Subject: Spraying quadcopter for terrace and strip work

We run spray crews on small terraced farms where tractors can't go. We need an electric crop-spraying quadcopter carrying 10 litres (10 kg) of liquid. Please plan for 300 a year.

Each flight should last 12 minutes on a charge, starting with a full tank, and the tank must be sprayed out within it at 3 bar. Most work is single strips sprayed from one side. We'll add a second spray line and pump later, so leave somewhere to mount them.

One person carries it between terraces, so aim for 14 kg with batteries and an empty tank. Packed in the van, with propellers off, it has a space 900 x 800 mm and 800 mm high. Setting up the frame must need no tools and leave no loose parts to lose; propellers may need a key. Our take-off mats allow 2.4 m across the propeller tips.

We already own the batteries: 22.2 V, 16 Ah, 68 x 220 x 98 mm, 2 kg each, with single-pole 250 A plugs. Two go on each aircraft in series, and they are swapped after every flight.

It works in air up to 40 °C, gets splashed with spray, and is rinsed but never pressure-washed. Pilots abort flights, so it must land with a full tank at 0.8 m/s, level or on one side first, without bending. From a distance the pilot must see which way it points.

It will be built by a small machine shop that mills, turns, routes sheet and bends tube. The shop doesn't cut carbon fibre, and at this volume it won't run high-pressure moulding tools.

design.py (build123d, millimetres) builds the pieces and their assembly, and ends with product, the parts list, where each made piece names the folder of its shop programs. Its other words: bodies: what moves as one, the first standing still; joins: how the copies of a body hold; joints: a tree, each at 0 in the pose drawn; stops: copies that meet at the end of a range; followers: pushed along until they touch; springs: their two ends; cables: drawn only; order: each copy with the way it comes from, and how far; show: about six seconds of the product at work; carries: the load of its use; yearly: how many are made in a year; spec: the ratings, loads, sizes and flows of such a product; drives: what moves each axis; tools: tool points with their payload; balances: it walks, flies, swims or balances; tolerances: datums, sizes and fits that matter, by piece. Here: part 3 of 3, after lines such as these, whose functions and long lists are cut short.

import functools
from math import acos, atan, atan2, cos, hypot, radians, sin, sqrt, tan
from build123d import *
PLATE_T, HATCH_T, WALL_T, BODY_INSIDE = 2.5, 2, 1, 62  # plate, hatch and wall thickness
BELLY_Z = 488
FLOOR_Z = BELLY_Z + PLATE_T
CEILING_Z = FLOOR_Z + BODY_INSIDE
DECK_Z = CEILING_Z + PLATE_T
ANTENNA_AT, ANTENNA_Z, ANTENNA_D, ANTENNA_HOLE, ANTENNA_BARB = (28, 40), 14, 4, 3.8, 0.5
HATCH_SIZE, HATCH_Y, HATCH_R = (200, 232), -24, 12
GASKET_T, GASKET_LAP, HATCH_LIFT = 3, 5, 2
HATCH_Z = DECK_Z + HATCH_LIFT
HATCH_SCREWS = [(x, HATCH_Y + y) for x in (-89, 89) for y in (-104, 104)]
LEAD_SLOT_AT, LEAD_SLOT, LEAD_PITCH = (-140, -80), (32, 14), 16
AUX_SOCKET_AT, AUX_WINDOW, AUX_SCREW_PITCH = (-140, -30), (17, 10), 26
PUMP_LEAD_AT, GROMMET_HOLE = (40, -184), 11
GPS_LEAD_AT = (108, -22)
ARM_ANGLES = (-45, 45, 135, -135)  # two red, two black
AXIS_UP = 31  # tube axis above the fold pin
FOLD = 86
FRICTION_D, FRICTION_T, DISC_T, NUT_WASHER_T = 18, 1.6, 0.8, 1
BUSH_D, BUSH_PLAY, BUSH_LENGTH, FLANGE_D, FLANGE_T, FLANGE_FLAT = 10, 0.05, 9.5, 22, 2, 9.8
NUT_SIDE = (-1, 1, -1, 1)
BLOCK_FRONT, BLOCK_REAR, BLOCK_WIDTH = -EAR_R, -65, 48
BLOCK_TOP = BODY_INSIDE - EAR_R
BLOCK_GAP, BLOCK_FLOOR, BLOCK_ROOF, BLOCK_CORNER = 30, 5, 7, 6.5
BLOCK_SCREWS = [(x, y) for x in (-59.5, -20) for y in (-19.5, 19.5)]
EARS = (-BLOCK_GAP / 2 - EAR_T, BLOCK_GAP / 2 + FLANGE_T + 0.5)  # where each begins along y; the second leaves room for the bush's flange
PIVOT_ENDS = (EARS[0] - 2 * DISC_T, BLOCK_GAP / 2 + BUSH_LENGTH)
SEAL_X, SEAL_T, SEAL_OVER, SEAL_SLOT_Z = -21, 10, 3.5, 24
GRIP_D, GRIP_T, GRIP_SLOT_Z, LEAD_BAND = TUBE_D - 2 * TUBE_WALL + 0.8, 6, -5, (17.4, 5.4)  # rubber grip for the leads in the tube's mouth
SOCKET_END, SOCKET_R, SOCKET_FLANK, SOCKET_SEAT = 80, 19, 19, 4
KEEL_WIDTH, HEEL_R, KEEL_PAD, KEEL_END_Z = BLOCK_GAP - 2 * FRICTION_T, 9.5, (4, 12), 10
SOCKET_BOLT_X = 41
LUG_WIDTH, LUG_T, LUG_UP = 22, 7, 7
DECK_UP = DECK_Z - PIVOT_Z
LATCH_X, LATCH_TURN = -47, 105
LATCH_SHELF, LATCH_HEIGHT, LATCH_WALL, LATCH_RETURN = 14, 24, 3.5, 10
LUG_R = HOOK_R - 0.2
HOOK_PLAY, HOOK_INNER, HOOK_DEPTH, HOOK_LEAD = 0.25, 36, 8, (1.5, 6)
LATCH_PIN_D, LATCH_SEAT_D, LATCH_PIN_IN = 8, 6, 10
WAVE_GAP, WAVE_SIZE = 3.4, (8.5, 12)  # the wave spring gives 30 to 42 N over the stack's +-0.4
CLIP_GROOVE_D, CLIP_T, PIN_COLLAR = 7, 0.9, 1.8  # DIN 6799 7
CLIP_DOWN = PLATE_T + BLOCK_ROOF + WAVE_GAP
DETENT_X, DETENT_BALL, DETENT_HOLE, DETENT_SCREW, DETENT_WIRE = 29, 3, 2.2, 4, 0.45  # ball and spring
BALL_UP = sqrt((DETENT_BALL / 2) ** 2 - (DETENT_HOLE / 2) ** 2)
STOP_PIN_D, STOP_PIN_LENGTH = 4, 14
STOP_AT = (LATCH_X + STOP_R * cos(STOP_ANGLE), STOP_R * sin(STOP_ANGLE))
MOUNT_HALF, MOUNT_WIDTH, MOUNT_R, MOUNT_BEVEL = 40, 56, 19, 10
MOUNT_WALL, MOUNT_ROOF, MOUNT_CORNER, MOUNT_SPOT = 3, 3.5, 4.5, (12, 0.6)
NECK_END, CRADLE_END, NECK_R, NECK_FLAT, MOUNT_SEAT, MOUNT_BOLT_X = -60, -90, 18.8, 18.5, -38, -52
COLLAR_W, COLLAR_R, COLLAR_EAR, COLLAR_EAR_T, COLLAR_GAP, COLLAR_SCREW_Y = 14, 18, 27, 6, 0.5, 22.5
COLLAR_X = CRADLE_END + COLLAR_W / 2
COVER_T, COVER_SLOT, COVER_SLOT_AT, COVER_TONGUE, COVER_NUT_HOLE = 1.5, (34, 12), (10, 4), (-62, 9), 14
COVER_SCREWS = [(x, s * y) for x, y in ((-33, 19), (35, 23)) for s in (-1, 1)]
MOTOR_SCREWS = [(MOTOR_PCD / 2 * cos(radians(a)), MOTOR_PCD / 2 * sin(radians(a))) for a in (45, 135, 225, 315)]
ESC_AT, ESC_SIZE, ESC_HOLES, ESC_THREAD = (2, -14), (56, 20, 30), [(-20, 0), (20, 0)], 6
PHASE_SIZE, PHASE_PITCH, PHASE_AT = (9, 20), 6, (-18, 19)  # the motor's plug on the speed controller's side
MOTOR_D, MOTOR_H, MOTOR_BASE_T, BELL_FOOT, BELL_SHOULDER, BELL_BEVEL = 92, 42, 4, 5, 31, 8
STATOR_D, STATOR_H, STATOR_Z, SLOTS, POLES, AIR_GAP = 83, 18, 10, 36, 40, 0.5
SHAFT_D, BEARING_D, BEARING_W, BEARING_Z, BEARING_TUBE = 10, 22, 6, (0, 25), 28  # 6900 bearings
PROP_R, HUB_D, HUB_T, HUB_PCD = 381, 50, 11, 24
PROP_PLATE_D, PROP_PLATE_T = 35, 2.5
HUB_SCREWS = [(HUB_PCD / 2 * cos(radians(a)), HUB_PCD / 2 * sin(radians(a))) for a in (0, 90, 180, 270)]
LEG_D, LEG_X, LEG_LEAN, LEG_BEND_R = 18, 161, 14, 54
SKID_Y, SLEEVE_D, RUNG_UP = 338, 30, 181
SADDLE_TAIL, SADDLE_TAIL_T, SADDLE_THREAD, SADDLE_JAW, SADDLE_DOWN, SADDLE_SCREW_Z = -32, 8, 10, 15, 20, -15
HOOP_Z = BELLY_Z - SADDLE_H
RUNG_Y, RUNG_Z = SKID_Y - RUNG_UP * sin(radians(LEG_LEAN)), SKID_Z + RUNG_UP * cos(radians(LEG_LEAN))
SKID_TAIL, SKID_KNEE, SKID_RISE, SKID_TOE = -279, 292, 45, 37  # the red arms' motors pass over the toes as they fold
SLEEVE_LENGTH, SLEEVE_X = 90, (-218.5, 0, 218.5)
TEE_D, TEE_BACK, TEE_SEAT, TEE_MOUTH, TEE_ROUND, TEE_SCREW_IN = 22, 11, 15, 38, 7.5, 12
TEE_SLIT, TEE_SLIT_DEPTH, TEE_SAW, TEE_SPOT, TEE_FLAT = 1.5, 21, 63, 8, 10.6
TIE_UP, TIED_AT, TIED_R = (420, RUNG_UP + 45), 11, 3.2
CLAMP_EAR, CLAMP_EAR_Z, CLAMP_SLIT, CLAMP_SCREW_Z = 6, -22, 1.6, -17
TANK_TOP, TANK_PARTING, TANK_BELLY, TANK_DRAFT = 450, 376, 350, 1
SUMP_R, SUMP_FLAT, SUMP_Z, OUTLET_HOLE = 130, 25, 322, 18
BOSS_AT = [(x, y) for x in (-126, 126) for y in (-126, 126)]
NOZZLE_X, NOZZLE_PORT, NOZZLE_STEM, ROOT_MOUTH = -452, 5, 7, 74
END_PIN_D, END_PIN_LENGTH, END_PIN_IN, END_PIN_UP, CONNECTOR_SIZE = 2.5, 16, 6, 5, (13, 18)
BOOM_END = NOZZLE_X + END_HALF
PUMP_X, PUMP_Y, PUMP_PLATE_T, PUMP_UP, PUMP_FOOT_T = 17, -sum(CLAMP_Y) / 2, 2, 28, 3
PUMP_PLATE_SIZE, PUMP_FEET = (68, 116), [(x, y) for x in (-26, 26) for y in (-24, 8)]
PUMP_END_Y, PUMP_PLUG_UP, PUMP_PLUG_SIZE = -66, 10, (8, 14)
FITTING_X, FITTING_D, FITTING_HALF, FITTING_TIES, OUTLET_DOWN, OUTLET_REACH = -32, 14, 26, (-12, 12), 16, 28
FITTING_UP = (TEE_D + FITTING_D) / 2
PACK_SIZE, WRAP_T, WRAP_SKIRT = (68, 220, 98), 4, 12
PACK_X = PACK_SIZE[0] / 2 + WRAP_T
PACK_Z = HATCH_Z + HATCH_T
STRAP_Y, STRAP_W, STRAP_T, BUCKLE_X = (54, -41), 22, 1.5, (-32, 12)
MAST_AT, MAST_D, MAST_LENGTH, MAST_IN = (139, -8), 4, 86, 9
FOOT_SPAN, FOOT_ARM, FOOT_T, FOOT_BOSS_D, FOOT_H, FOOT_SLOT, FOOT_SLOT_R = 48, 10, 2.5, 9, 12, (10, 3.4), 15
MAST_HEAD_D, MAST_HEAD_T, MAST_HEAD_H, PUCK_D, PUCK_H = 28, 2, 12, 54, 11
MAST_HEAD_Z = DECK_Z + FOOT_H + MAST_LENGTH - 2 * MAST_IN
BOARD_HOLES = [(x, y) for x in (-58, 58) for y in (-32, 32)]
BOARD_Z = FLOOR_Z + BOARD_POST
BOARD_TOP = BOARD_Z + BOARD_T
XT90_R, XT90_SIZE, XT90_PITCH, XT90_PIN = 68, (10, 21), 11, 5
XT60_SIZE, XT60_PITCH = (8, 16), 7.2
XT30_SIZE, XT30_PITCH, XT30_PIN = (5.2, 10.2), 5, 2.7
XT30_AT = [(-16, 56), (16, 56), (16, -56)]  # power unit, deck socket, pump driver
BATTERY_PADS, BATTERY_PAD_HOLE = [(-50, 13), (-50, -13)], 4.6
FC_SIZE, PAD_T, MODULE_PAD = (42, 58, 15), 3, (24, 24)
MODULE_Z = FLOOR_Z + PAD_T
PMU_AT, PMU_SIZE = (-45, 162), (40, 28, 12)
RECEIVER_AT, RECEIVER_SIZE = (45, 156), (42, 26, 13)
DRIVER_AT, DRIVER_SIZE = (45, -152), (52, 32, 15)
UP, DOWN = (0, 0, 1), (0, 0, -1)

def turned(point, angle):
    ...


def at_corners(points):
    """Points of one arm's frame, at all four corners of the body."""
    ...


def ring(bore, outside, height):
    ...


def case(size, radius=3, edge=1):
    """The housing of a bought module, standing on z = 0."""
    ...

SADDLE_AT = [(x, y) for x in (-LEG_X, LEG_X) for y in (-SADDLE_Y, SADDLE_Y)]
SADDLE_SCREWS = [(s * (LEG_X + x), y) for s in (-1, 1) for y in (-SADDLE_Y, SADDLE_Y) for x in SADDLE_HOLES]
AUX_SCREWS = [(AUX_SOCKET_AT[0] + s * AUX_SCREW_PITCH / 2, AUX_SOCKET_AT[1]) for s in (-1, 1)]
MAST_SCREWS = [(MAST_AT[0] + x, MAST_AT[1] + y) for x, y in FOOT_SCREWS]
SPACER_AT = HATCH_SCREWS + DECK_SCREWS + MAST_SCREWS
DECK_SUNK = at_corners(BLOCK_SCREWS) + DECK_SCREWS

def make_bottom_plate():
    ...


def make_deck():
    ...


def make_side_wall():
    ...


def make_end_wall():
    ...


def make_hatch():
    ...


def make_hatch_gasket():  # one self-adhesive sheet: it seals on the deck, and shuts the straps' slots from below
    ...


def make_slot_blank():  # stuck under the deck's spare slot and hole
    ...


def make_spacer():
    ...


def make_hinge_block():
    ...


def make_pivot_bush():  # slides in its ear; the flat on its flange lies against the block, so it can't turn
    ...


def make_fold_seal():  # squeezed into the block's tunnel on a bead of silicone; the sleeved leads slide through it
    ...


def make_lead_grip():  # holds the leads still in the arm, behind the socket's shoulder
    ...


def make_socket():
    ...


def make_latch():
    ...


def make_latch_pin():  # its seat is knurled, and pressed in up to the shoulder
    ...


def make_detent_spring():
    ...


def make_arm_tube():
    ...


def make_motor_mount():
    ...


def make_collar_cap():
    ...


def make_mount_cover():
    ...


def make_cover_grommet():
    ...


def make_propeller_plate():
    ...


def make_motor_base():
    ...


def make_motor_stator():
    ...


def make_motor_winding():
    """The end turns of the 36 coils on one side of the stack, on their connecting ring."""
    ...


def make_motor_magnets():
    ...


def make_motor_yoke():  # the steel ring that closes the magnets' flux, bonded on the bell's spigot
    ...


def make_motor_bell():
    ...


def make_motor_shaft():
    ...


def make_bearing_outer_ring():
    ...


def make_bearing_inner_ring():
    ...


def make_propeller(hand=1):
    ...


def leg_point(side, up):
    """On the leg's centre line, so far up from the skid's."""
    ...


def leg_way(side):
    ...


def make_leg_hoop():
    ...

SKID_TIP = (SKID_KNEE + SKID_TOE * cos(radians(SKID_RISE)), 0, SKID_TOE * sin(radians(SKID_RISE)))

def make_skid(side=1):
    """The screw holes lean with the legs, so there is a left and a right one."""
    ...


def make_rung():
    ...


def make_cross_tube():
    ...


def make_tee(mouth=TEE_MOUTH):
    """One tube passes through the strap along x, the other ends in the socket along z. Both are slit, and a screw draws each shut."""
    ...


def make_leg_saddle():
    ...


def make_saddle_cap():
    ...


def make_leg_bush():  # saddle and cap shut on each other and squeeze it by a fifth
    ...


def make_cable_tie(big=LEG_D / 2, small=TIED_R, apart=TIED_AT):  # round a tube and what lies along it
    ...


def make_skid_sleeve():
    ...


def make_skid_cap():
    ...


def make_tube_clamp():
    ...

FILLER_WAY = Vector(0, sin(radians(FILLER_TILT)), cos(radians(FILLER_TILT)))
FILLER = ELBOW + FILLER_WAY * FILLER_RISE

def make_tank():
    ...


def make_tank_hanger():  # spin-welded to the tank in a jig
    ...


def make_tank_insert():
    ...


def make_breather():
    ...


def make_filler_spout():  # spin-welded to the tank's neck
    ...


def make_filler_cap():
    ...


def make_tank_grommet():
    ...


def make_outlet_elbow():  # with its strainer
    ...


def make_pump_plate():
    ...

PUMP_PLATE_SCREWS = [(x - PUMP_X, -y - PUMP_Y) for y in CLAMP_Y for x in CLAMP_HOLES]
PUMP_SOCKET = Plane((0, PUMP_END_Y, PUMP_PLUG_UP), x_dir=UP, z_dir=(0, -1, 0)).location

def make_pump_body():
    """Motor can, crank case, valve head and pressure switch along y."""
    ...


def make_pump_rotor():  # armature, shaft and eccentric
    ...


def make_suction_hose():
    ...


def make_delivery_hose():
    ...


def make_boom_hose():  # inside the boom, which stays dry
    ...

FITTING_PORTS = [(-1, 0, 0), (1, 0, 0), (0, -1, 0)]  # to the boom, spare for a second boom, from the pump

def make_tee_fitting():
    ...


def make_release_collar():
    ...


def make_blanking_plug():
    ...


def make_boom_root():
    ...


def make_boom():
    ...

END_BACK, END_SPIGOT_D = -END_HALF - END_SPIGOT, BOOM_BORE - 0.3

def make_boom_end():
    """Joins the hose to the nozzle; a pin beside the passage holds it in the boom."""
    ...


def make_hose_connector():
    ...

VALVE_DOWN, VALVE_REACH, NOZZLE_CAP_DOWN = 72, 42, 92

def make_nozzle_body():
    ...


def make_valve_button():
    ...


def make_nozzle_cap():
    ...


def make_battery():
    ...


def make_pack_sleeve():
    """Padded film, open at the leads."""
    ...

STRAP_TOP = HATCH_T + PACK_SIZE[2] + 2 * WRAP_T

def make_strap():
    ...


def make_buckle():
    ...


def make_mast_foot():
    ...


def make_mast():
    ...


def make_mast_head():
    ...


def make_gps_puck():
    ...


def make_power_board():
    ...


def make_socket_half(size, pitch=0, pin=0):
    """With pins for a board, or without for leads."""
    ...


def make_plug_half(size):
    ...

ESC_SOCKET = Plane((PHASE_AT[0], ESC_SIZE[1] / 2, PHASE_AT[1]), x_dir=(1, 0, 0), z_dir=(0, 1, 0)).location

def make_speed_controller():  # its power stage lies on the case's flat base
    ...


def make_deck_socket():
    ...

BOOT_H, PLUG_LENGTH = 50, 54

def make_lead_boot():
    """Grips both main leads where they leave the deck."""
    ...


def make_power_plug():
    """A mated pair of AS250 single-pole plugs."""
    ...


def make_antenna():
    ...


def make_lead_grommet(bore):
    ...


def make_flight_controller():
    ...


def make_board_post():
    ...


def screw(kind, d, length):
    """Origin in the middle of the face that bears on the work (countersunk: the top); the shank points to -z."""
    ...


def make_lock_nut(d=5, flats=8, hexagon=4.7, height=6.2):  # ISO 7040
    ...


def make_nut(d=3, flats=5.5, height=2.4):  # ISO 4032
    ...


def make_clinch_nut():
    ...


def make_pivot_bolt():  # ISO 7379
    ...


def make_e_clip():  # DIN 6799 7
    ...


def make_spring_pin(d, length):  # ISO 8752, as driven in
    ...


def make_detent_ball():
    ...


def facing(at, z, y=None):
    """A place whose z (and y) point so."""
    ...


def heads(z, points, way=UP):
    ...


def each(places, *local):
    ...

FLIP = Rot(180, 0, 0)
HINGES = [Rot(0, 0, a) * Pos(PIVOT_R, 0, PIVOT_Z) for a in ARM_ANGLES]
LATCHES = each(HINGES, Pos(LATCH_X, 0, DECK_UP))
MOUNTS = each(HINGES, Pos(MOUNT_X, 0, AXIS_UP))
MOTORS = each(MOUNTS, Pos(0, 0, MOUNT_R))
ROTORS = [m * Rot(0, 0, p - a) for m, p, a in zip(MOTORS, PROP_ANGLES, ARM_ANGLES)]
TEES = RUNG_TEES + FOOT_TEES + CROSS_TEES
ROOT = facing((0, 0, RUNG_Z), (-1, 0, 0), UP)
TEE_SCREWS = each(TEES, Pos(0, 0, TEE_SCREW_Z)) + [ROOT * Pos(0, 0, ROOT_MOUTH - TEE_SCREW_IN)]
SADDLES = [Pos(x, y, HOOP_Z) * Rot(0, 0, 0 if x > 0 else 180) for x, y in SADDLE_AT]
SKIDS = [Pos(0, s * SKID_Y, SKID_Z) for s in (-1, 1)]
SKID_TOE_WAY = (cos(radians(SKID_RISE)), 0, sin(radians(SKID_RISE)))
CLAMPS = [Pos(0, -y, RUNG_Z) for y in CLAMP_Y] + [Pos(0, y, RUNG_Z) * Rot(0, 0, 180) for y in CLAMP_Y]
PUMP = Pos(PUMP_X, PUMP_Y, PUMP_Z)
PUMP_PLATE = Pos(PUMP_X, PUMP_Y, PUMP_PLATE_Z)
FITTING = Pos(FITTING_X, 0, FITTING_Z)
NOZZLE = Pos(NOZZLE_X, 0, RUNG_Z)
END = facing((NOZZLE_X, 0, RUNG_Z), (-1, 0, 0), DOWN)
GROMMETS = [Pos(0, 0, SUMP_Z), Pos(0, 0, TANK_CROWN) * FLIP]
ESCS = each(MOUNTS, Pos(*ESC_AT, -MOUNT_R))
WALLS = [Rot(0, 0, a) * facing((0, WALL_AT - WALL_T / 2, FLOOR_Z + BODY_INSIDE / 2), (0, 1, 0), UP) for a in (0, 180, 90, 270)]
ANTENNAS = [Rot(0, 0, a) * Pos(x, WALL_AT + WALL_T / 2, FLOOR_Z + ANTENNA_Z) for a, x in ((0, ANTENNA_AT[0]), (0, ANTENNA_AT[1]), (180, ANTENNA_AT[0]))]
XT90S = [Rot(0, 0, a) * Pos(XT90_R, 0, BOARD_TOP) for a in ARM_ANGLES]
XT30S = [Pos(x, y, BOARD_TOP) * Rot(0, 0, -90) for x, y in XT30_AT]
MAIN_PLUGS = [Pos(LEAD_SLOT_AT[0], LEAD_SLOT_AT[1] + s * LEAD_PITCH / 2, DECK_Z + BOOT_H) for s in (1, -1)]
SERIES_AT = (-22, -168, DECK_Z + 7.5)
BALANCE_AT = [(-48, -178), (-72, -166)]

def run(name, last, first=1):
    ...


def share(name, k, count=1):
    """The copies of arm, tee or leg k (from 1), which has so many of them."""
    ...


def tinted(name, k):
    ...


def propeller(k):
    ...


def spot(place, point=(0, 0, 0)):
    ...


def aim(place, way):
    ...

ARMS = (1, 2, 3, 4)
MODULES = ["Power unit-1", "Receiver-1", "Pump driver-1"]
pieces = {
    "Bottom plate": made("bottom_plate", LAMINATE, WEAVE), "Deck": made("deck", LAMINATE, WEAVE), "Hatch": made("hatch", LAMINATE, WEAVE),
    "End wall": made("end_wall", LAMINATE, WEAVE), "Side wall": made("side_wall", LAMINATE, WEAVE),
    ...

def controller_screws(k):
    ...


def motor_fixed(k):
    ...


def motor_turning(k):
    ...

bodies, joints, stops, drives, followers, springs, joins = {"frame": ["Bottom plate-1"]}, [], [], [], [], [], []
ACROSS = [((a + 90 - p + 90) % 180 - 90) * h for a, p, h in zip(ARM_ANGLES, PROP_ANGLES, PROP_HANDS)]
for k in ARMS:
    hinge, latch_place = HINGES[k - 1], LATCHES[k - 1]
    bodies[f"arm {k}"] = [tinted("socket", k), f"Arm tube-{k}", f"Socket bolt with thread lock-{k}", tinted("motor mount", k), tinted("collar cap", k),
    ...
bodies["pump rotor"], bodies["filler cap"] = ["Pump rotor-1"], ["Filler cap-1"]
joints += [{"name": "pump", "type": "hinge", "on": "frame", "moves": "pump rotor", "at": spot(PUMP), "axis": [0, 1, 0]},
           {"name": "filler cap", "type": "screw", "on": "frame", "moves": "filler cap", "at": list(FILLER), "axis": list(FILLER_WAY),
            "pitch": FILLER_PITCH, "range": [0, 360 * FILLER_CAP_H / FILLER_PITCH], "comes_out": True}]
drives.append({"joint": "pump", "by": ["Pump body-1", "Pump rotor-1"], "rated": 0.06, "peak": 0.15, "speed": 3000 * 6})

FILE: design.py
# a bead of silicone inside seals the walls' seams and the reliefs of their tabs
joins += [[wall, "Bottom plate-1", "glue"] for wall in run("End wall", 2) + run("Side wall", 2)]
joins += [[f"Skid sleeve-{n}", "Right skid-1" if n <= 3 else "Left skid-1", "press"] for n in range(1, 7)]
joins += [j for n in (1, 2, 3) for j in ([f"XT30 socket-{n}", "Power board-1", "solder"], [f"XT30 plug-{n}", f"XT30 socket-{n}", "press"],
                                         [f"Antenna-{n}", f"End wall-{(n + 1) // 2}", "snap"])]
# the sleeve is wrapped film, the straps close with hook and loop, and the loose plugs hang on their leads
joins += [j for n in (1, 2) for j in ([f"Pack sleeve-{n}", f"Battery-{n}", "press"], [f"Strap-{n}", "Hatch-1", "tie"], [f"Balance plug-{n}", "Deck-1", "rests"],
                                      [f"Strap-{n}", "Pack sleeve-1", "tie"], [f"Strap-{n}", "Pack sleeve-2", "tie"], [f"Cable tie-{n}", "Leg hoop-2", "tie"],
                                      [f"Fitting tie-{n}", "Boom root-1", "tie"], [f"Fitting tie-{n}", "Tee fitting-1", "tie"], [f"Tank grommet-{n}", "Tank-1", "press"])]

joins += [["Filler spout-1", "Tank-1", "weld"], ["Outlet elbow-1", "Tank grommet-1", "press"], ["Breather-1", "Tank grommet-2", "press"],
          # push-fit ports grip with a collet, seal with an O-ring and let go by hand
          ["Suction hose-1", "Outlet elbow-1", "press"], ["Suction hose-1", "Pump body-1", "press"], ["Delivery hose-1", "Pump body-1", "press"],
          ["Delivery hose-1", "Tee fitting-1", "press"], ["Blanking plug-1", "Tee fitting-1", "press"],
          ["Boom hose-1", "Tee fitting-1", "press"], ["Boom hose-1", "Hose connector-1", "press"],
          ["End pin-1", "Boom-1", "press"], ["End pin-1", "Boom end-1", "press"], ["Pump plug-1", "Pump body-1", "press"],
          ["Hatch gasket-1", "Hatch-1", "glue"], ["Slot blank-1", "Deck-1", "glue"],
          ["Nozzle button-1", "Nozzle body-1", "press"], ["Nozzle cap-1", "Nozzle body-1", "press"],  # the cap has a bayonet
          ["Mast-1", "Mast foot-1", "glue"], ["Mast head-1", "Mast-1", "glue"],
          # puck and modules sit on double-sided foam tape, and peel off
          ["GPS puck-1", "Mast head-1", "glue"], ["Damping pad-1", "Power board-1", "glue"], ["Flight controller-1", "Damping pad-1", "glue"],
          *[[f"Module pad-{n}", other, "glue"] for n, name in enumerate(MODULES, 1) for other in ("Bottom plate-1", name)],
          ["Pump lead grommet-1", "Bottom plate-1", "press"], ["GPS lead grommet-1", "Deck-1", "press"], ["Lead boot-1", "Deck-1", "press"],
          ["Plus plug-1", "Lead boot-1", "press"], ["Minus plug-1", "Lead boot-1", "press"], ["Series plug-1", "Deck-1", "rests"]]


# ---------------------------------------------------------------- wiring
# 44.4 V, 80 A in hover, 250 A for seconds at full throttle: two 6S packs (480 A) in series, AS250 plugs (pulling one stops everything),
#   8 AWG silicone leads to the power board (260 A). As on all such aircraft, no fuse lies between the packs and the rotors: it would end the flight.
#   Each rotor motor, 63 A at most: board XT90, 12 AWG pair through the fold and the arm, 80 A speed controller in the motor mount, with its own input
#   capacitors and limits for current and heat, latching plug, the motor's three leads. A screened signal lead from the flight controller runs with the pair;
#   each of the three lies in a braided sleeve.
#   Deck socket: board XT30, fused 10 A. The board's three fuses are ceramic, and break 1500 A.
# 12 V, 5 A: pump driver on a board XT30, fused 5 A, with a signal lead from the flight controller; twin lead down the leg to the plug of the pump and its pressure switch.
# 5 V, 3 A: power unit on a board XT30, fused 2 A, to the flight controller, which feeds the receiver and the GPS puck.
# The radio disarms the motors. No brakes, no encoders.
def via(point, way, place=Location(), body="frame"):
    return [body, spot(place, point), aim(place, way)]


def lead(d, finish, *through):
    return {"d": d, "finish": finish, "through": list(through)}


X, Y, BACK_X, BACK_Y = (1, 0, 0), (0, 1, 0), (-1, 0, 0), (0, -1, 0)
RED_WIRE, BLACK_WIRE, PALE_WIRE, GREY_WIRE = "#e03040 rubber", "black rubber", "#e8e4dc rubber", "#606068 rubber"
BRAID = "#1c1c22 fabric"
XT90_TOP, XT30_TOP = BOARD_TOP + 2.6 * XT90_SIZE[0], BOARD_TOP + 2.6 * XT30_SIZE[0]
FC_PIN_Y, FC_PIN_Z = FC_SIZE[1] / 2 + 6, BOARD_TOP + PAD_T + 7
# the three leads of an arm, minus (-1), signal (0) and plus (1): where each passes the socket's bolt, and its height at the mount's bolt and the speed controller
PAST_BOLT = {-1: (-8, -2), 0: (6.2, -5.5), 1: (8.5, 0.5)}
SLEEVED_D, SLEEVED_PITCH, PAST_MOUNT_BOLT, ESC_LEAD_Y = 5.5, 6, -6.5, -8
ESC_LEAD_Z = {-1: 0, 0: -SLEEVED_PITCH, 1: SLEEVED_PITCH}
cables = []
for k in ARMS:
    corner, hinge, mount_place, arm = Rot(0, 0, ARM_ANGLES[k - 1]) * Pos(0, 0, FLOOR_Z), HINGES[k - 1], MOUNTS[k - 1], f"arm {k}"
    sx, sy = (1 if v > 0 else -1 for v in turned((1, 0), ARM_ANGLES[k - 1]))
    aside = sx * sy  # the leads bow round the hatch's spacers
    for n in (-1, 0, 1):  # the wave in the body pays out the 35 mm that the fold takes
        y = n * SLEEVED_PITCH
        start = ([via((0, n * XT90_PITCH / 2, XT90_TOP - BOARD_TOP), UP, XT90S[k - 1]), via((88, y + 2 * aside, 58), (1, 0.2 * aside, 0), corner)] if n else
                 [via((13 * sx, FC_PIN_Y * sy, FC_PIN_Z), (0, sy, 0)), via((70, 20 * aside, 44), X, corner), via((118, 10 * aside, 7), X, corner)])
        cables.append(lead(SLEEVED_D, BRAID, *start, via((140, y + 10 * aside, 8), X, corner), via((190, y, 48), X, corner),
                           via((SEAL_X, y, SEAL_SLOT_Z), X, hinge), via((SEAL_X + SEAL_T, y, SEAL_SLOT_Z), X, hinge),
                           via((SOCKET_SEAT, y, AXIS_UP + GRIP_SLOT_Z), X, hinge, arm), via((SOCKET_SEAT + GRIP_T, y, AXIS_UP + GRIP_SLOT_Z), X, hinge, arm),
                           via((SOCKET_BOLT_X, PAST_BOLT[n][0], AXIS_UP + PAST_BOLT[n][1]), X, hinge, arm),
                           via((MOUNT_BOLT_X, PAST_MOUNT_BOLT, ESC_LEAD_Z[n]), X, mount_place, arm),
                           via((ESC_AT[0] - ESC_SIZE[0] / 2, ESC_LEAD_Y, ESC_LEAD_Z[n]), X, mount_place, arm)))
        x = 15 + 5 * n
        cables.append(lead(4, PALE_WIRE, via((PHASE_SIZE[0] / 2, -n * PHASE_PITCH, 1.2 * PHASE_SIZE[0]), X, ESCS[k - 1] * ESC_SOCKET, arm),
                           via((x, 3.5, -MOUNT_R), DOWN, mount_place, arm),
                           via((x, 18, -33), Y, mount_place, arm), via((x, 34, -16), UP, mount_place, arm), via((x, 34, MOUNT_R), UP, mount_place, arm)))
PACK_END, PACK_LEAD_Z = -PACK_SIZE[1] / 2, PACK_Z + 84
PLUG_TOP = DECK_Z + BOOT_H + PLUG_LENGTH
PLUS_BOOT, MINUS_BOOT = ([via((0, 0, -10), DOWN, plug), via((0, 0, -BOOT_H - 8), DOWN, plug)] for plug in MAIN_PLUGS)
cables += [
    lead(6.5, RED_WIRE, *PLUS_BOOT, via((-126, -52, FLOOR_Z + 32), (0.7, 0.8, 0)), via((-70, 0, BOARD_TOP + 24), (1, 0.7, 0)), via((*BATTERY_PADS[0], BOARD_TOP), DOWN)),
    lead(6.5, BLACK_WIRE, *MINUS_BOOT, via((-124, -67, FLOOR_Z + 30), (0.7, 0.8, 0)), via((-70, -26, BOARD_TOP + 24), (1, 0.7, 0)), via((*BATTERY_PADS[1], BOARD_TOP), DOWN))]
cables += [
    lead(6.5, RED_WIRE, via((-PACK_X - 16, PACK_END, PACK_LEAD_Z), BACK_Y), via((-PACK_X - 42, PACK_END - 34, PACK_LEAD_Z + 14), (-1, 0, 0.6)),
         via((-130, -96, PLUG_TOP + 22), (-0.3, 1, 0)), via((0, 0, PLUG_LENGTH), DOWN, MAIN_PLUGS[0])),
    lead(6.5, BLACK_WIRE, via((PACK_X - 16, PACK_END, PACK_LEAD_Z), BACK_Y), via((-30, PACK_END - 56, PACK_LEAD_Z + 4), BACK_X),
         via((-128, -126, PLUG_TOP + 16), (-0.5, 0.8, 0.4)), via((0, 0, PLUG_LENGTH), DOWN, MAIN_PLUGS[1])),
    lead(6.5, RED_WIRE, via((PACK_X + 16, PACK_END, PACK_LEAD_Z), BACK_Y), via((PACK_X + 22, SERIES_AT[1] + 4, PACK_Z + 44), (0.1, -0.2, -1)),
         via((SERIES_AT[0] + PLUG_LENGTH, *SERIES_AT[1:]), BACK_X)),
    lead(6.5, RED_WIRE, via((-PACK_X + 8, PACK_END, PACK_LEAD_Z - 14), BACK_Y), via((-PACK_X - 20, SERIES_AT[1] + 8, PACK_Z + 38), (-0.2, -0.3, -1)),
         via((SERIES_AT[0] - 10, *SERIES_AT[1:]), X)),
    *[lead(3, GREY_WIRE, via((s * PACK_X, PACK_END, PACK_Z + 24), BACK_Y), via((x, y + 6, DECK_Z + 2.5), BACK_Y)) for s, (x, y) in zip((1, -1), BALANCE_AT)]]
for s, finish in ((-1, BLACK_WIRE), (1, RED_WIRE)):
    pins = [(x + s * XT30_PITCH / 2, y, XT30_TOP) for x, y in XT30_AT]
    cables += [
        lead(2, finish, via(pins[0], UP), via((pins[0][0] - 6, 76, XT30_TOP + 10), (-0.4, 1, 0)), via((PMU_AT[0] + 3 * s, PMU_AT[1] - PMU_SIZE[1] / 2, MODULE_Z + 8), Y)),
        lead(2.5, finish, via(pins[1], UP), via((-20, 46 + 3 * s, XT30_TOP + 24), (-1, -0.3, 0)), via((-112, -14 + 3 * s, FLOOR_Z + 40), (-1, -0.6, -0.1)),
             via((AUX_SOCKET_AT[0], AUX_SOCKET_AT[1] + s * XT60_PITCH / 2, CEILING_Z - 4), UP)),
        lead(2.5, finish, via(pins[2], UP), via((pins[2][0] + 4, -74, XT30_TOP + 10), (0.2, -1, 0)), via((28 + 3 * s, -112, FLOOR_Z + 24), (0, -1, -0.4)),
             via((DRIVER_AT[0] - 17 + 3 * s, DRIVER_AT[1] + DRIVER_SIZE[1] / 2, MODULE_Z + 10), BACK_Y)),
        lead(2.2, finish, via((PUMP_LEAD_AT[0] + 1.2 * s, DRIVER_AT[1] - DRIVER_SIZE[1] / 2, MODULE_Z + 11), BACK_Y),
             via((PUMP_LEAD_AT[0] + 1.2 * s, PUMP_LEAD_AT[1], FLOOR_Z + 1.5), DOWN), via((PUMP_LEAD_AT[0] + 1.2 * s, PUMP_LEAD_AT[1], BELLY_Z - 1.5), DOWN),
             via((90, -204 + 1.5 * s, BELLY_Z - 16), X),
             *[via(leg_point(-1, up) + (LEG_X - TIED_AT, 1.3 * s, 0), -leg_way(-1)) for up in TIE_UP],
             via((100, 3 - RUNG_Y + 1.5 * s, RUNG_Z + 14), BACK_X), via((0, 3 * s, 1.6 * PUMP_PLUG_SIZE[0]), DOWN, PUMP * PUMP_SOCKET))]
cables += [
    lead(3, GREY_WIRE, via((PMU_AT[0] + 12, PMU_AT[1] - PMU_SIZE[1] / 2, MODULE_Z + 8), BACK_Y), via((-16, 108, FC_PIN_Z + 3), (0.4, -1, 0)),
         via((-5, 68, FC_PIN_Z), BACK_Y), via((-5, FC_PIN_Y, FC_PIN_Z), BACK_Y)),
    *[lead(1.3, finish, via((RECEIVER_AT[0] - 12 + dx, RECEIVER_AT[1] - RECEIVER_SIZE[1] / 2, MODULE_Z + 9), BACK_Y), via((18 + dx, 108, FC_PIN_Z), (-0.5, -1, 0)),
           via((5 + dx, 68, FC_PIN_Z), BACK_Y), via((5 + dx, FC_PIN_Y, FC_PIN_Z), BACK_Y)) for dx, finish in ((-2.5, BLACK_WIRE), (0, RED_WIRE), (2.5, PALE_WIRE))],
    lead(2.5, GREY_WIRE, via((0, -FC_PIN_Y, FC_PIN_Z), BACK_Y), via((0, -112, FC_PIN_Z), BACK_Y), via((DRIVER_AT[0] - DRIVER_SIZE[0] / 2, DRIVER_AT[1] + 11, MODULE_Z + 10), X)),
    lead(3, BLACK_WIRE, via((MAST_AT[0] - 18, MAST_AT[1], MAST_HEAD_Z + MAST_HEAD_H), DOWN), via((*GPS_LEAD_AT, DECK_Z + 4), DOWN), via((*GPS_LEAD_AT, CEILING_Z - 3), DOWN),
         via((70, 0, FC_PIN_Z + 16), (-1, 0, -0.3)), via((FC_SIZE[0] / 2, 0, FC_PIN_Z + 2), BACK_X)),
    *[lead(1.2, GREY_WIRE, via((x, RECEIVER_AT[1] + RECEIVER_SIZE[1] / 2, MODULE_Z + 8), Y), via((0, -WALL_T - 4, 0), Y, place)) for x, place in zip(ANTENNA_AT, ANTENNAS)],
    lead(1.2, GREY_WIRE, via((RECEIVER_AT[0] - RECEIVER_SIZE[0] / 2, RECEIVER_AT[1] - 8, MODULE_Z + 9), BACK_X), via((-8, 110, FLOOR_Z + 44), (-0.2, -1, 0.3)),
         via((-20, -100, FLOOR_Z + 44), BACK_Y), via((0, -WALL_T - 4, 0), Y, ANTENNAS[2]))]


# ---------------------------------------------------------------- order of assembly
def step(copies, way=None, travel=40, **more):
    return {"put": [copies] if isinstance(copies, str) else copies, **({"from": list(way), "travel": travel} if way is not None else {}), **more}


def group(name, *steps):
    return {"group": name, "steps": list(steps)}


def tee_bolt(n):
    return step(f"Tee bolt with thread lock-{n}", aim((TEES + [ROOT])[n - 1], DOWN))


def tee_screw(n):
    return [step(f"Tee screw with thread lock-{n}", aim(TEE_SCREWS[n - 1], Y), 30), step(f"Tee nut-{n}", aim(TEE_SCREWS[n - 1], BACK_Y), 10)]


def hoop_steps(h):
    """A hoop with its bushes and rung tees slides sideways into its saddles, over the tank."""
    steps, out = [step(f"Leg hoop-{h}"), step(share("Leg bush", h, 2), along=f"Leg hoop-{h}")], (2 * h - 3, 0, 0)
    for n, side in zip((2 * h - 1, 2 * h), (-1, 1)):
        steps += [step(f"Tee-{n}", -leg_way(side), RUNG_UP), tee_bolt(n)]
    return [group(f"hoop {h}", *steps), step(f"@hoop {h}", out, 120), step(share("Saddle cap", h, 2), out, 50),
            step(share("Saddle cap screw with thread lock", h, 2), out, 50)]


def skid_steps(n, name, side):
    slid = [f"Skid sleeve-{3 * n}", f"Tee-{6 + n}", f"Skid sleeve-{3 * n - 1}", f"Tee-{4 + n}", f"Skid sleeve-{3 * n - 2}"]
    return [group(name, step(f"{name}-1"), *[step(copy, BACK_X, 600) for copy in slid], tee_bolt(4 + n), tee_bolt(6 + n),
                  step(f"Skid cap-{2 * n - 1}", BACK_X), step(f"Skid cap-{2 * n}", SKID_TOE_WAY)),
            step(f"@{name}", -leg_way(side)), *tee_screw(4 + n), *tee_screw(6 + n)]


def latch_steps(k):
    return [group(f"latch {k}", step(tinted("latch", k)), step(f"Latch pin-{k}", DOWN, 15)), step(f"@latch {k}", UP, 20),
            step(f"Wave washer-{k}", path=[[0, 0, -7], [70 * v for v in aim(HINGES[k - 1], X)]]),
            step(f"Latch clip-{k}", aim(HINGES[k - 1], X), 50), step(f"Detent ball-{k}", UP, 30), step(f"Detent spring-{k}", UP, 30),
            step(f"Detent screw with thread lock-{k}", UP, 20)]


def arm_steps(k):
    out, across, left = aim(HINGES[k - 1], X), aim(HINGES[k - 1], (0, NUT_SIDE[k - 1], 0)), aim(HINGES[k - 1], Y)
    inward, right = [-v for v in out], [-v for v in left]
    # thermal paste goes under the speed controller and on the cover's rim
    return [group(f"cover {k}", step(f"Mount cover-{k}"), step(f"Cover grommet-{k}", DOWN), step(f"Speed controller-{k}", UP), step(controller_screws(k), DOWN),
                  step(f"Phase plug-{k}", left, 15)),
            group(f"arm {k}", step(tinted("motor mount", k)), step(motor_fixed(k) + motor_turning(k), UP), step(share("Motor screw with thread lock", k, 4), DOWN, 50),
                  step(f"Arm tube-{k}", inward, 60), step(tinted("collar cap", k), UP), step(share("Collar screw with thread lock", k, 2), UP),
                  step(f"Mount bolt-{k}", UP, 50), step(f"Mount nut-{k}", DOWN), step(f"Lead grip-{k}", inward, 15),
                  step(tinted("socket", k), inward, 85), step(f"Socket bolt with thread lock-{k}", UP, 50),
                  step(f"@cover {k}", DOWN), step(share("Cover screw with thread lock", k, 4), DOWN)),
            step(f"Fold seal-{k}", out, 35), step(f"Pivot bush-{k}", path=[[BUSH_LENGTH * v for v in right], [30 * v for v in out]]),
            step(f"@arm {k}", path=[[0, 0, -LUG_UP - 1], [60 * v for v in out]]), step(share("Friction washer", k, 2), DOWN, 25),
            *[step(copy, right, 10) for copy in share("Disc spring", k, 2)], step(f"Pivot bolt-{k}", [-v for v in across], 60),
            step(f"Pivot washer-{k}", across, 12), step(f"Pivot nut-{k}", across, 15),
            step(f"XT90 plug-{k}", UP, 60)]


# each speed controller's leads are pulled through the arm as its cover goes on, then through the fold seal; only then do they get their plugs,
# which go in through the hatch
order = [
    step("Bottom plate-1"), step(run("Hinge block", 4), UP), step(run("Spacer", 9), UP), step(run("Belly screw with thread lock", 25), DOWN),
    step(run("Board post", 4), UP), step(run("Small screw with thread lock", 4), DOWN), step("Pump lead grommet-1", UP),
    step(run("Leg saddle", 4), DOWN), step(run("Saddle screw with thread lock", 8), UP),
    group("tank", step("Tank-1"), *[step([f"Tank hanger-{n}", f"Tank insert-{n}"], UP) for n in (1, 2, 3, 4)],
          step("Tank grommet-1", DOWN), step("Outlet elbow-1", DOWN), step("Tank grommet-2", UP), step("Breather-1", UP),
          step("Filler spout-1", FILLER_WAY), step("Filler cap-1", FILLER_WAY)), step("@tank", DOWN, 60),
    step(run("Tank washer", 4), UP), step(run("Tank screw with thread lock", 4), UP),
    *hoop_steps(1),
    group("cross frame", step("Cross tube-1"), step("Boom root-1", Y, 300), tee_bolt(11),
          *[step(f"Tube clamp-{n}", (0, -1 if n <= 2 else 1, 0), 160) for n in (1, 2, 3, 4)],
          step(run("Clamp screw with thread lock", 2), BACK_X), step(run("Clamp screw with thread lock", 4, 3), X),
          *[s for n in (1, 2) for s in (step(f"Tee-{8 + n}", (0, 2 * n - 3, 0)), *tee_screw(8 + n), step(f"Rung-{n}", X, 170), tee_bolt(8 + n))]),
    step("@cross frame", X, 30), *hoop_steps(2), *[s for n in (1, 2, 3, 4) for s in tee_screw(n)],
    *skid_steps(1, "Right skid", -1), *skid_steps(2, "Left skid", 1),
    group("boom end", step("Boom end-1"), step("Hose connector-1", X, 12)),
    # the hose is fed right through the boom and pushed into its connector in the open; the end piece then pushes it back in
    group("boom", step("Boom-1"), step("Boom hose-1", in_place="threaded"), step("@boom end", BACK_X, 50), step("End pin-1", Y, 20)),
    step("@boom", BACK_X, 70), *tee_screw(11),
    step(["Nozzle body-1", "Nozzle button-1", "Nozzle cap-1"], DOWN, 12),
    step(["Tee fitting-1", *run("Release collar", 3)], X, 15), step(run("Fitting tie", 2), in_place="tied"), step("Blanking plug-1", X, 20),
    group("pump plate", step("Pump plate-1"), step(run("Pump nut", 4), DOWN)), step("@pump plate", UP, 20),
    step(run("Pump plate screw with thread lock", 4), UP, 20), step(["Pump body-1", "Pump rotor-1"], UP, 20),
    step(run("Pump screw with thread lock", 4), UP, 20), step("Pump plug-1", BACK_Y, 10),
    step(run("Cable tie", 2), in_place="tied"), step("Suction hose-1", in_place="threaded"), step("Delivery hose-1", in_place="threaded"),
    group("board", step("Power board-1"), step(run("XT90 socket", 4) + run("XT30 socket", 3), UP), step("Damping pad-1", UP), step("Flight controller-1", UP)),
    step("@board", UP), step(run("Small screw with thread lock", 8, 5), UP), step(run("XT30 plug", 3), UP),
    step(run("Module pad", 3), UP), step(MODULES, UP), step(run("End wall", 2) + run("Side wall", 2), UP, 70),
    step(run("Antenna", 2), Y, 12), step("Antenna-3", BACK_Y, 12),
    group("deck", step("Deck-1"), step("Deck socket-1", DOWN), step(run("Small screw with thread lock", 10, 9), UP), step("Lead boot-1", UP),
          step("GPS lead grommet-1", UP), step("Slot blank-1", DOWN)),
    step("@deck", UP), step(run("Deck screw with thread lock", 19), UP), step(run("Stop pin", 4), UP),
    group("mast", step("Mast foot-1"), step("Mast-1", UP), step("Mast head-1", UP)), step("@mast", UP), step(run("Mast screw with thread lock", 2), UP), step("GPS puck-1", UP),
    *[s for k in ARMS for s in latch_steps(k)], *[s for k in ARMS for s in arm_steps(k)],
    # the straps go through the hatch before the gasket shuts their slots; the packs slide into the slack loops
    group("hatch", step("Hatch-1"), step(run("Hatch washer", 4), DOWN), step(run("Strap", 2), in_place="threaded"), step("Hatch gasket-1", DOWN)),
    step("@hatch", UP), step(run("Hatch screw with thread lock", 4), UP),
    *[s for n in (1, 2) for s in (group(f"pack {n}", step(f"Battery-{n}"), step(f"Pack sleeve-{n}", Y, 240)), step(f"@pack {n}", Y, 240))],
    step(run("Buckle", 2), UP),
    step(["Plus plug-1", "Minus plug-1", "Series plug-1", *run("Balance plug", 2)], UP),
    step([propeller(k) for k in ARMS], UP), step(run("Hub plate", 4), UP), step(run("Hub screw with thread lock", 16), UP)]


def every(joint, values):
    return {f"{joint} {k}": value for k, value in zip(ARMS, values)}


product = {
    "name": "Agricultural spraying quadcopter, 10 L, with folding arms",
    "yearly": 300,
    "balances": True,  # it flies; on the ground it stands on its skids
    "pieces": pieces, "bodies": bodies, "joins": joins, "joints": joints, "stops": stops, "followers": followers, "springs": springs,
    "drives": drives, "cables": cables, "order": order,
    "tools": [{"on": "Tank-1", "at": [0, 0, (TANK_BELLY + TANK_TOP) / 2 - 10], "payload_kg": 10}],
    "tolerances": {  # three faces, each within 0.05, and their anodising share the hook's play of 0.25
        "Hinge block": {"datums": [[BLOCK_FRONT, 0, BLOCK_TOP - 3]],
                        "features": [{"at": [LATCH_X, 0, BLOCK_TOP - 3], "d": LATCH_PIN_D, "size": "H7", "position": 0.1}]},
        **{f"{colour} socket": {"datums": [[BLOCK_FRONT, 0, BLOCK_TOP - 3]], "features": [{"at": [LATCH_X + LUG_R, 0, DECK_UP + 3], "position": 0.1}]}
           for colour in ("Red", "Black")},
        **{f"{colour} latch": {"datums": [[8, 0, 0], [LATCH_SEAT_D / 2, 0, 5]], "features": [{"at": [LUG_R + HOOK_PLAY, 0, 4], "position": 0.1}]}
           for colour in ("Red", "Black")}},
    "carries": [{"on": ["Tank-1"], "newtons": 100}],
    "show": [{"move": {**every("rotor", [1440 + a for a in ACROSS]), "pump": 2880}, "seconds": 2.5, "steady": True},
             {"move": every("latch", [LATCH_TURN] * 4), "seconds": 0.5}, {"move": every("fold", [FOLD] * 4), "seconds": 1.2},
             {"move": every("fold", [0] * 4), "seconds": 1.2}, {"move": every("latch", [0] * 4), "seconds": 0.5},
             {"move": {**every("rotor", [2880] * 4), "pump": 5760}, "seconds": 1.5, "steady": True}],
    "spec": {"grams": 14000,
             "volts": 44.4, "watts": 3100, "run_hours": 0.2, "use": "outdoor, wet", "rpm": 2500,
             "loads": [{"on": "Motor base-1", "newtons": 132, "way": UP}, {"in": "Boom end-1", "bar": 5}],  # full thrust; the pump's switch
             "flows": [{"of": "water", "bar": 3, "in": [0, 0, SUMP_Z - 8], "out": [NOZZLE_X, 0, RUNG_Z - NOZZLE_CAP_DOWN - 10], "bore": 4}]},
}

if __name__ == "__main__":
    block, socket, latch, mount, collar = make_hinge_block(), make_socket(), make_latch(), make_motor_mount(), make_collar_cap()
    side_wall, end_wall, spacer, tee, hoop, rung = make_side_wall(), make_end_wall(), make_spacer(), make_tee(), make_leg_hoop(), make_rung()
    m3x6, m3x10, m3x12, m3x25, m4x8, m4x10, m4x20, m5x12 = (
        screw("ISO7380", *size) for size in ((3, 6), (3, 10), (3, 12), (3, 25), (4, 8), (4, 10), (4, 20), (5, 12)))
    nut5 = make_lock_nut()
    power_plug = make_power_plug()

    def put(piece, places):
        return [place * piece for place in places]

    def on_pivot(y, way):
        return Plane((0, y, 0), x_dir=X, z_dir=(0, way, 0)).location

    assembly = Compound(children=[
        Pos(0, 0, BELLY_Z) * make_bottom_plate(),  # Bottom plate-1
        Pos(0, 0, CEILING_Z) * make_deck(),  # Deck-1
        Pos(0, 0, HATCH_Z) * make_hatch(),  # Hatch-1
        Pos(0, HATCH_Y, HATCH_Z - GASKET_T) * make_hatch_gasket(),  # Hatch gasket-1
        *put(ring(3.2, 8, HATCH_LIFT), heads(DECK_Z, HATCH_SCREWS)),  # Hatch washer
        Pos(0, 0, CEILING_Z - GASKET_T) * make_slot_blank(),  # Slot blank-1
        *put(end_wall, WALLS[:2]),  # End wall
        *put(side_wall, WALLS[2:]),  # Side wall
        *put(spacer, heads(FLOOR_Z, SPACER_AT)),  # Spacer
        *put(block, HINGES),  # Hinge block
        *put(m3x10, heads(BELLY_Z, at_corners(BLOCK_SCREWS) + SPACER_AT, DOWN)),  # Belly screw with thread lock
        *put(screw("ISO10642", 3, 10), heads(DECK_Z, DECK_SUNK)),  # Deck screw with thread lock
        *put(m3x12, heads(PACK_Z, HATCH_SCREWS)),  # Hatch screw with thread lock
        *put(socket, HINGES[:2]),  # Red socket
        *put(socket, HINGES[2:]),  # Black socket
        *put(make_pivot_bolt(), [h * on_pivot(PIVOT_ENDS[s < 0], -s) for h, s in zip(HINGES, NUT_SIDE)]),  # Pivot bolt
        *put(ring(5.3, 10, NUT_WASHER_T), [h * on_pivot(PIVOT_ENDS[s > 0], s) for h, s in zip(HINGES, NUT_SIDE)]),  # Pivot washer
        *put(nut5, [h * on_pivot(PIVOT_ENDS[s > 0] + s * NUT_WASHER_T, s) for h, s in zip(HINGES, NUT_SIDE)]),  # Pivot nut
        *put(make_pivot_bush(), each(HINGES, on_pivot(BLOCK_GAP / 2, 1))),  # Pivot bush
        *put(ring(6.4, FRICTION_D, FRICTION_T), each(HINGES, *[on_pivot(s * KEEL_WIDTH / 2, s) for s in (-1, 1)])),  # Friction washer
        *put(ring(6.2, FRICTION_D, DISC_T), each(HINGES, on_pivot(EARS[0], -1), on_pivot(EARS[0] - DISC_T, -1))),  # Disc spring
        *put(make_fold_seal(), each(HINGES, facing((SEAL_X, 0, 0), X, UP))),  # Fold seal
        *put(make_lead_grip(), each(HINGES, facing((SOCKET_SEAT, 0, AXIS_UP), X, UP))),  # Lead grip
        *put(latch, LATCHES[:2]),  # Red latch
        *put(latch, LATCHES[2:]),  # Black latch
        *put(make_latch_pin(), LATCHES),  # Latch pin
        *put(ring(*WAVE_SIZE, WAVE_GAP), each(LATCHES, Pos(0, 0, -CLIP_DOWN))),  # Wave washer
        *put(make_e_clip(), each(LATCHES, Pos(0, 0, -CLIP_DOWN - CLIP_T))),  # Latch clip
        *put(make_detent_ball(), each(LATCHES, Pos(DETENT_X, 0, BALL_UP))),  # Detent ball
        *put(make_detent_spring(), each(LATCHES, Pos(DETENT_X, 0, BALL_UP + DETENT_BALL / 2))),  # Detent spring
        *put(screw("ISO4026", 4, DETENT_SCREW), each(LATCHES, Pos(DETENT_X, 0, LATCH_SHELF - 0.5))),  # Detent screw with thread lock
        *put(make_spring_pin(STOP_PIN_D, STOP_PIN_LENGTH), each(HINGES, Pos(*STOP_AT, BLOCK_TOP - 6))),  # Stop pin
        *put(make_arm_tube(), each(HINGES, Pos(SOCKET_SEAT, 0, AXIS_UP))),  # Arm tube
        *put(screw("ISO10642", 5, 45), each(HINGES, Pos(SOCKET_BOLT_X, 0, AXIS_UP + SOCKET_R))),  # Socket bolt with thread lock
        *put(mount, MOUNTS[:2]),  # Red motor mount
        *put(mount, MOUNTS[2:]),  # Black motor mount
        *put(collar, each(MOUNTS[:2], Pos(COLLAR_X, 0, 0))),  # Red collar cap
        *put(collar, each(MOUNTS[2:], Pos(COLLAR_X, 0, 0))),  # Black collar cap
        *put(screw("ISO4762", 3, 12), each(MOUNTS, *heads(COLLAR_EAR_T, [(COLLAR_X, s * COLLAR_SCREW_Y) for s in (-1, 1)]))),  # Collar screw with thread lock

        *put(screw("ISO10642", 5, 45), each(MOUNTS, Pos(MOUNT_BOLT_X, 0, NECK_R))),  # Mount bolt
        *put(nut5, each(MOUNTS, Pos(MOUNT_BOLT_X, 0, MOUNT_SPOT[1] - NECK_R) * FLIP)),  # Mount nut
        *put(make_mount_cover(), each(MOUNTS, Pos(0, 0, -MOUNT_R - COVER_T))),  # Mount cover
        *put(make_cover_grommet(), each(MOUNTS, Pos(*COVER_SLOT_AT, -MOUNT_R - COVER_T))),  # Cover grommet
        *put(m3x10, each(MOUNTS, *heads(-MOUNT_R - COVER_T, COVER_SCREWS, DOWN))),  # Cover screw with thread lock
        *put(make_speed_controller(), ESCS),  # Speed controller
        *put(make_plug_half(PHASE_SIZE), each(ESCS, ESC_SOCKET)),  # Phase plug
        *put(m4x10, each(MOUNTS, *heads(MOUNT_R - MOUNT_ROOF, MOTOR_SCREWS, DOWN))),  # Motor screw with thread lock
        *put(make_motor_base(), MOTORS),  # Motor base
        *put(make_motor_stator(), MOTORS),  # Motor stator
        *put(make_motor_winding(), each(MOTORS, Pos(0, 0, STATOR_Z) * FLIP, Pos(0, 0, STATOR_Z + STATOR_H))),  # Motor winding
        *put(make_bearing_outer_ring(), each(MOTORS, Pos(0, 0, 1), Pos(0, 0, BEARING_Z[1]))),  # Motor bearing outer ring
        *put(make_bearing_inner_ring(), each(ROTORS, Pos(0, 0, 1), Pos(0, 0, BEARING_Z[1]))),  # Motor bearing inner ring
        *put(make_motor_shaft(), ROTORS),  # Motor shaft
        *put(make_motor_bell(), ROTORS),  # Motor bell
        *put(make_motor_yoke(), each(ROTORS, Pos(0, 0, BELL_FOOT))),  # Motor rotor yoke
        *put(make_motor_magnets(), ROTORS),  # Motor rotor magnets
        *put(make_propeller(1), each(ROTORS[0::2], Pos(0, 0, MOTOR_H))),  # Propeller CCW
        *put(make_propeller(-1), each(ROTORS[1::2], Pos(0, 0, MOTOR_H))),  # Propeller CW
        *put(make_propeller_plate(), each(ROTORS, Pos(0, 0, MOTOR_H + HUB_T))),  # Hub plate
        *put(m4x20, each(ROTORS, *heads(MOTOR_H + HUB_T + PROP_PLATE_T, HUB_SCREWS))),  # Hub screw with thread lock
        *put(hoop, [Pos(x, 0, 0) for x in (-LEG_X, LEG_X)]),  # Leg hoop
        *put(make_leg_saddle(), SADDLES),  # Leg saddle
        *put(make_saddle_cap(), SADDLES),  # Saddle cap
        *put(screw("ISO4762", 4, 25), each(SADDLES, facing((SADDLE_JAW, 0, SADDLE_SCREW_Z), X))),  # Saddle cap screw with thread lock
        *put(make_leg_bush(), [facing((x, y, HOOP_Z), (0, 1, 0)) for x, y in SADDLE_AT]),  # Leg bush
        *put(make_cable_tie(), [Plane(leg_point(-1, up) + (LEG_X, 0, 0), (1, 0, 0), leg_way(-1)).location for up in TIE_UP]),  # Cable tie
        *put(m4x10, heads(FLOOR_Z, SADDLE_SCREWS)),  # Saddle screw with thread lock
        *put(rung, [Pos(leg_point(s, RUNG_UP)) * Rot(0, 0, 90 - 90 * s) for s in (-1, 1)]),  # Rung
        Pos(0, 0, RUNG_Z) * Rot(0, 0, 90) * make_cross_tube(),  # Cross tube-1
        SKIDS[0] * make_skid(-1),  # Right skid-1
        SKIDS[1] * make_skid(1),  # Left skid-1
        *put(tee, TEES),  # Tee
        *put(screw("ISO10642", 3, 25), each(TEES + [ROOT], Pos(0, 0, -TEE_BACK) * FLIP)),  # Tee bolt with thread lock
        *put(m3x25, each(TEE_SCREWS, facing((0, TEE_FLAT, 0), Y))),  # Tee screw with thread lock
        *put(make_nut(), each(TEE_SCREWS, facing((0, -TEE_FLAT, 0), BACK_Y))),  # Tee nut
        *put(make_skid_sleeve(), each(SKIDS, *[facing((x, 0, 0), (1, 0, 0)) for x in SLEEVE_X])),  # Skid sleeve
        *put(make_skid_cap(), each(SKIDS, facing((SKID_TAIL, 0, 0), (-1, 0, 0)), facing(SKID_TIP, SKID_TOE_WAY))),  # Skid cap
        *put(make_tube_clamp(), CLAMPS),  # Tube clamp
        *put(screw("ISO4762", 3, 12), each(CLAMPS, facing((-CLAMP_EAR, 0, CLAMP_SCREW_Z), (-1, 0, 0)))),  # Clamp screw with thread lock
        Location() * make_tank(),  # Tank-1
        *put(make_tank_hanger(), heads(BELLY_Z, BOSS_AT)),  # Tank hanger
        *put(make_tank_insert(), heads(BELLY_Z, BOSS_AT)),  # Tank insert
        *put(m5x12, heads(FLOOR_Z + 2, BOSS_AT)),  # Tank screw with thread lock
        *put(ring(5.5, 18, 2), heads(FLOOR_Z, BOSS_AT)),  # Tank washer
        facing(FILLER, FILLER_WAY) * make_filler_spout(),  # Filler spout-1
        facing(FILLER, FILLER_WAY) * make_filler_cap(),  # Filler cap-1
        *put(make_tank_grommet(), GROMMETS),  # Tank grommet
        GROMMETS[0] * make_outlet_elbow(),  # Outlet elbow-1
        GROMMETS[1] * make_breather(),  # Breather-1
        PUMP_PLATE * make_pump_plate(),  # Pump plate-1
        *put(m4x8, each([PUMP_PLATE], *heads(PUMP_PLATE_T, PUMP_PLATE_SCREWS))),  # Pump plate screw with thread lock
        PUMP * make_pump_body(),  # Pump body-1
        PUMP * make_pump_rotor(),  # Pump rotor-1
        PUMP * PUMP_SOCKET * make_plug_half(PUMP_PLUG_SIZE),  # Pump plug-1
        *put(m4x8, each([PUMP_PLATE], *heads(PUMP_PLATE_T + PUMP_FOOT_T, PUMP_FEET))),  # Pump screw with thread lock
        *put(make_clinch_nut(), each([PUMP_PLATE], *heads(0, PUMP_FEET, DOWN))),  # Pump nut
        Location() * make_suction_hose(),  # Suction hose-1
        Location() * make_delivery_hose(),  # Delivery hose-1
        ROOT * make_boom_root(),  # Boom root-1
        FITTING * make_tee_fitting(),  # Tee fitting-1
        *put(make_release_collar(), each([FITTING], *[facing(Vector(way) * (FITTING_HALF - 4), way) for way in FITTING_PORTS])),  # Release collar
        FITTING * facing((FITTING_HALF, 0, 0), X) * make_blanking_plug(),  # Blanking plug-1
        *put(make_cable_tie(TEE_D / 2, FITTING_D / 2, FITTING_UP), [Plane((FITTING_X + x, 0, RUNG_Z), DOWN, X).location for x in FITTING_TIES]),  # Fitting tie
        Pos(0, 0, RUNG_Z) * make_boom(),  # Boom-1
        Location() * make_boom_hose(),  # Boom hose-1
        END * make_boom_end(),  # Boom end-1
        END * Pos(0, 0, END_BACK) * FLIP * make_hose_connector(),  # Hose connector-1
        facing((BOOM_END + END_PIN_IN, -END_PIN_LENGTH / 2, RUNG_Z + END_PIN_UP), Y) * make_spring_pin(END_PIN_D, END_PIN_LENGTH),  # End pin-1
        NOZZLE * make_nozzle_body(),  # Nozzle body-1
        NOZZLE * facing((VALVE_REACH, 0, -VALVE_DOWN), (1, 0, 0)) * make_valve_button(),  # Nozzle button-1
        NOZZLE * Pos(0, 0, -NOZZLE_CAP_DOWN) * make_nozzle_cap(),  # Nozzle cap-1
        *put(make_battery(), [Pos(s * PACK_X, 0, PACK_Z + WRAP_T) for s in (-1, 1)]),  # Battery
        *put(make_pack_sleeve(), [Pos(s * PACK_X, 0, PACK_Z) for s in (-1, 1)]),  # Pack sleeve
        *put(make_strap(), [Pos(0, y, HATCH_Z) for y in STRAP_Y]),  # Strap
        *put(make_buckle(), [Pos(x, y, HATCH_Z + STRAP_TOP + STRAP_T) for x, y in zip(BUCKLE_X, STRAP_Y)]),  # Buckle
        Pos(*MAST_AT, DECK_Z) * make_mast_foot(),  # Mast foot-1
        Pos(*MAST_AT, DECK_Z + FOOT_H - MAST_IN) * make_mast(),  # Mast-1
        Pos(*MAST_AT, MAST_HEAD_Z) * make_mast_head(),  # Mast head-1
        Pos(*MAST_AT, MAST_HEAD_Z + MAST_HEAD_H) * make_gps_puck(),  # GPS puck-1
        *put(m3x10, heads(DECK_Z + FOOT_T, MAST_SCREWS)),  # Mast screw with thread lock
        Pos(0, 0, BOARD_Z) * make_power_board(),  # Power board-1
        *put(make_board_post(), heads(FLOOR_Z, BOARD_HOLES)),  # Board post
        *put(m3x6, heads(BELLY_Z, BOARD_HOLES, DOWN) + heads(BOARD_TOP, BOARD_HOLES) + heads(DECK_Z, AUX_SCREWS) + each(ESCS, *heads(-COVER_T, ESC_HOLES, DOWN))),  # Small screw with thread lock
        *put(make_socket_half(XT90_SIZE, XT90_PITCH, XT90_PIN), XT90S),  # XT90 socket
        *put(make_plug_half(XT90_SIZE), each(XT90S, Pos(0, 0, XT90_SIZE[0]))),  # XT90 plug
        *put(make_socket_half(XT30_SIZE, XT30_PITCH, XT30_PIN), XT30S),  # XT30 socket
        *put(make_plug_half(XT30_SIZE), each(XT30S, Pos(0, 0, XT30_SIZE[0]))),  # XT30 plug
        Pos(0, 0, BOARD_TOP) * case((FC_SIZE[0] - 4, FC_SIZE[1] - 4, PAD_T), 3, 0.3),  # Damping pad-1
        Pos(0, 0, BOARD_TOP + PAD_T) * make_flight_controller(),  # Flight controller-1
        *put(case((*MODULE_PAD, PAD_T), 3, 0.3), heads(FLOOR_Z, [PMU_AT, RECEIVER_AT, DRIVER_AT])),  # Module pad
        Pos(*PMU_AT, MODULE_Z) * case(PMU_SIZE),  # Power unit-1
        Pos(*RECEIVER_AT, MODULE_Z) * case(RECEIVER_SIZE),  # Receiver-1
        Pos(*DRIVER_AT, MODULE_Z) * case(DRIVER_SIZE),  # Pump driver-1
        *put(make_antenna(), ANTENNAS),  # Antenna
        Pos(*PUMP_LEAD_AT, BELLY_Z) * make_lead_grommet(5),  # Pump lead grommet-1
        Pos(*GPS_LEAD_AT, CEILING_Z) * make_lead_grommet(3),  # GPS lead grommet-1
        Pos(*AUX_SOCKET_AT, CEILING_Z) * make_deck_socket(),  # Deck socket-1
        Pos(*LEAD_SLOT_AT, DECK_Z) * make_lead_boot(),  # Lead boot-1
        MAIN_PLUGS[0] * power_plug,  # Plus plug-1
        MAIN_PLUGS[1] * power_plug,  # Minus plug-1
        facing(SERIES_AT, (1, 0, 0)) * power_plug,  # Series plug-1
        *put(case((20, 12, 5), 1, 0.5), heads(DECK_Z, BALANCE_AT)),  # Balance plug
    ])
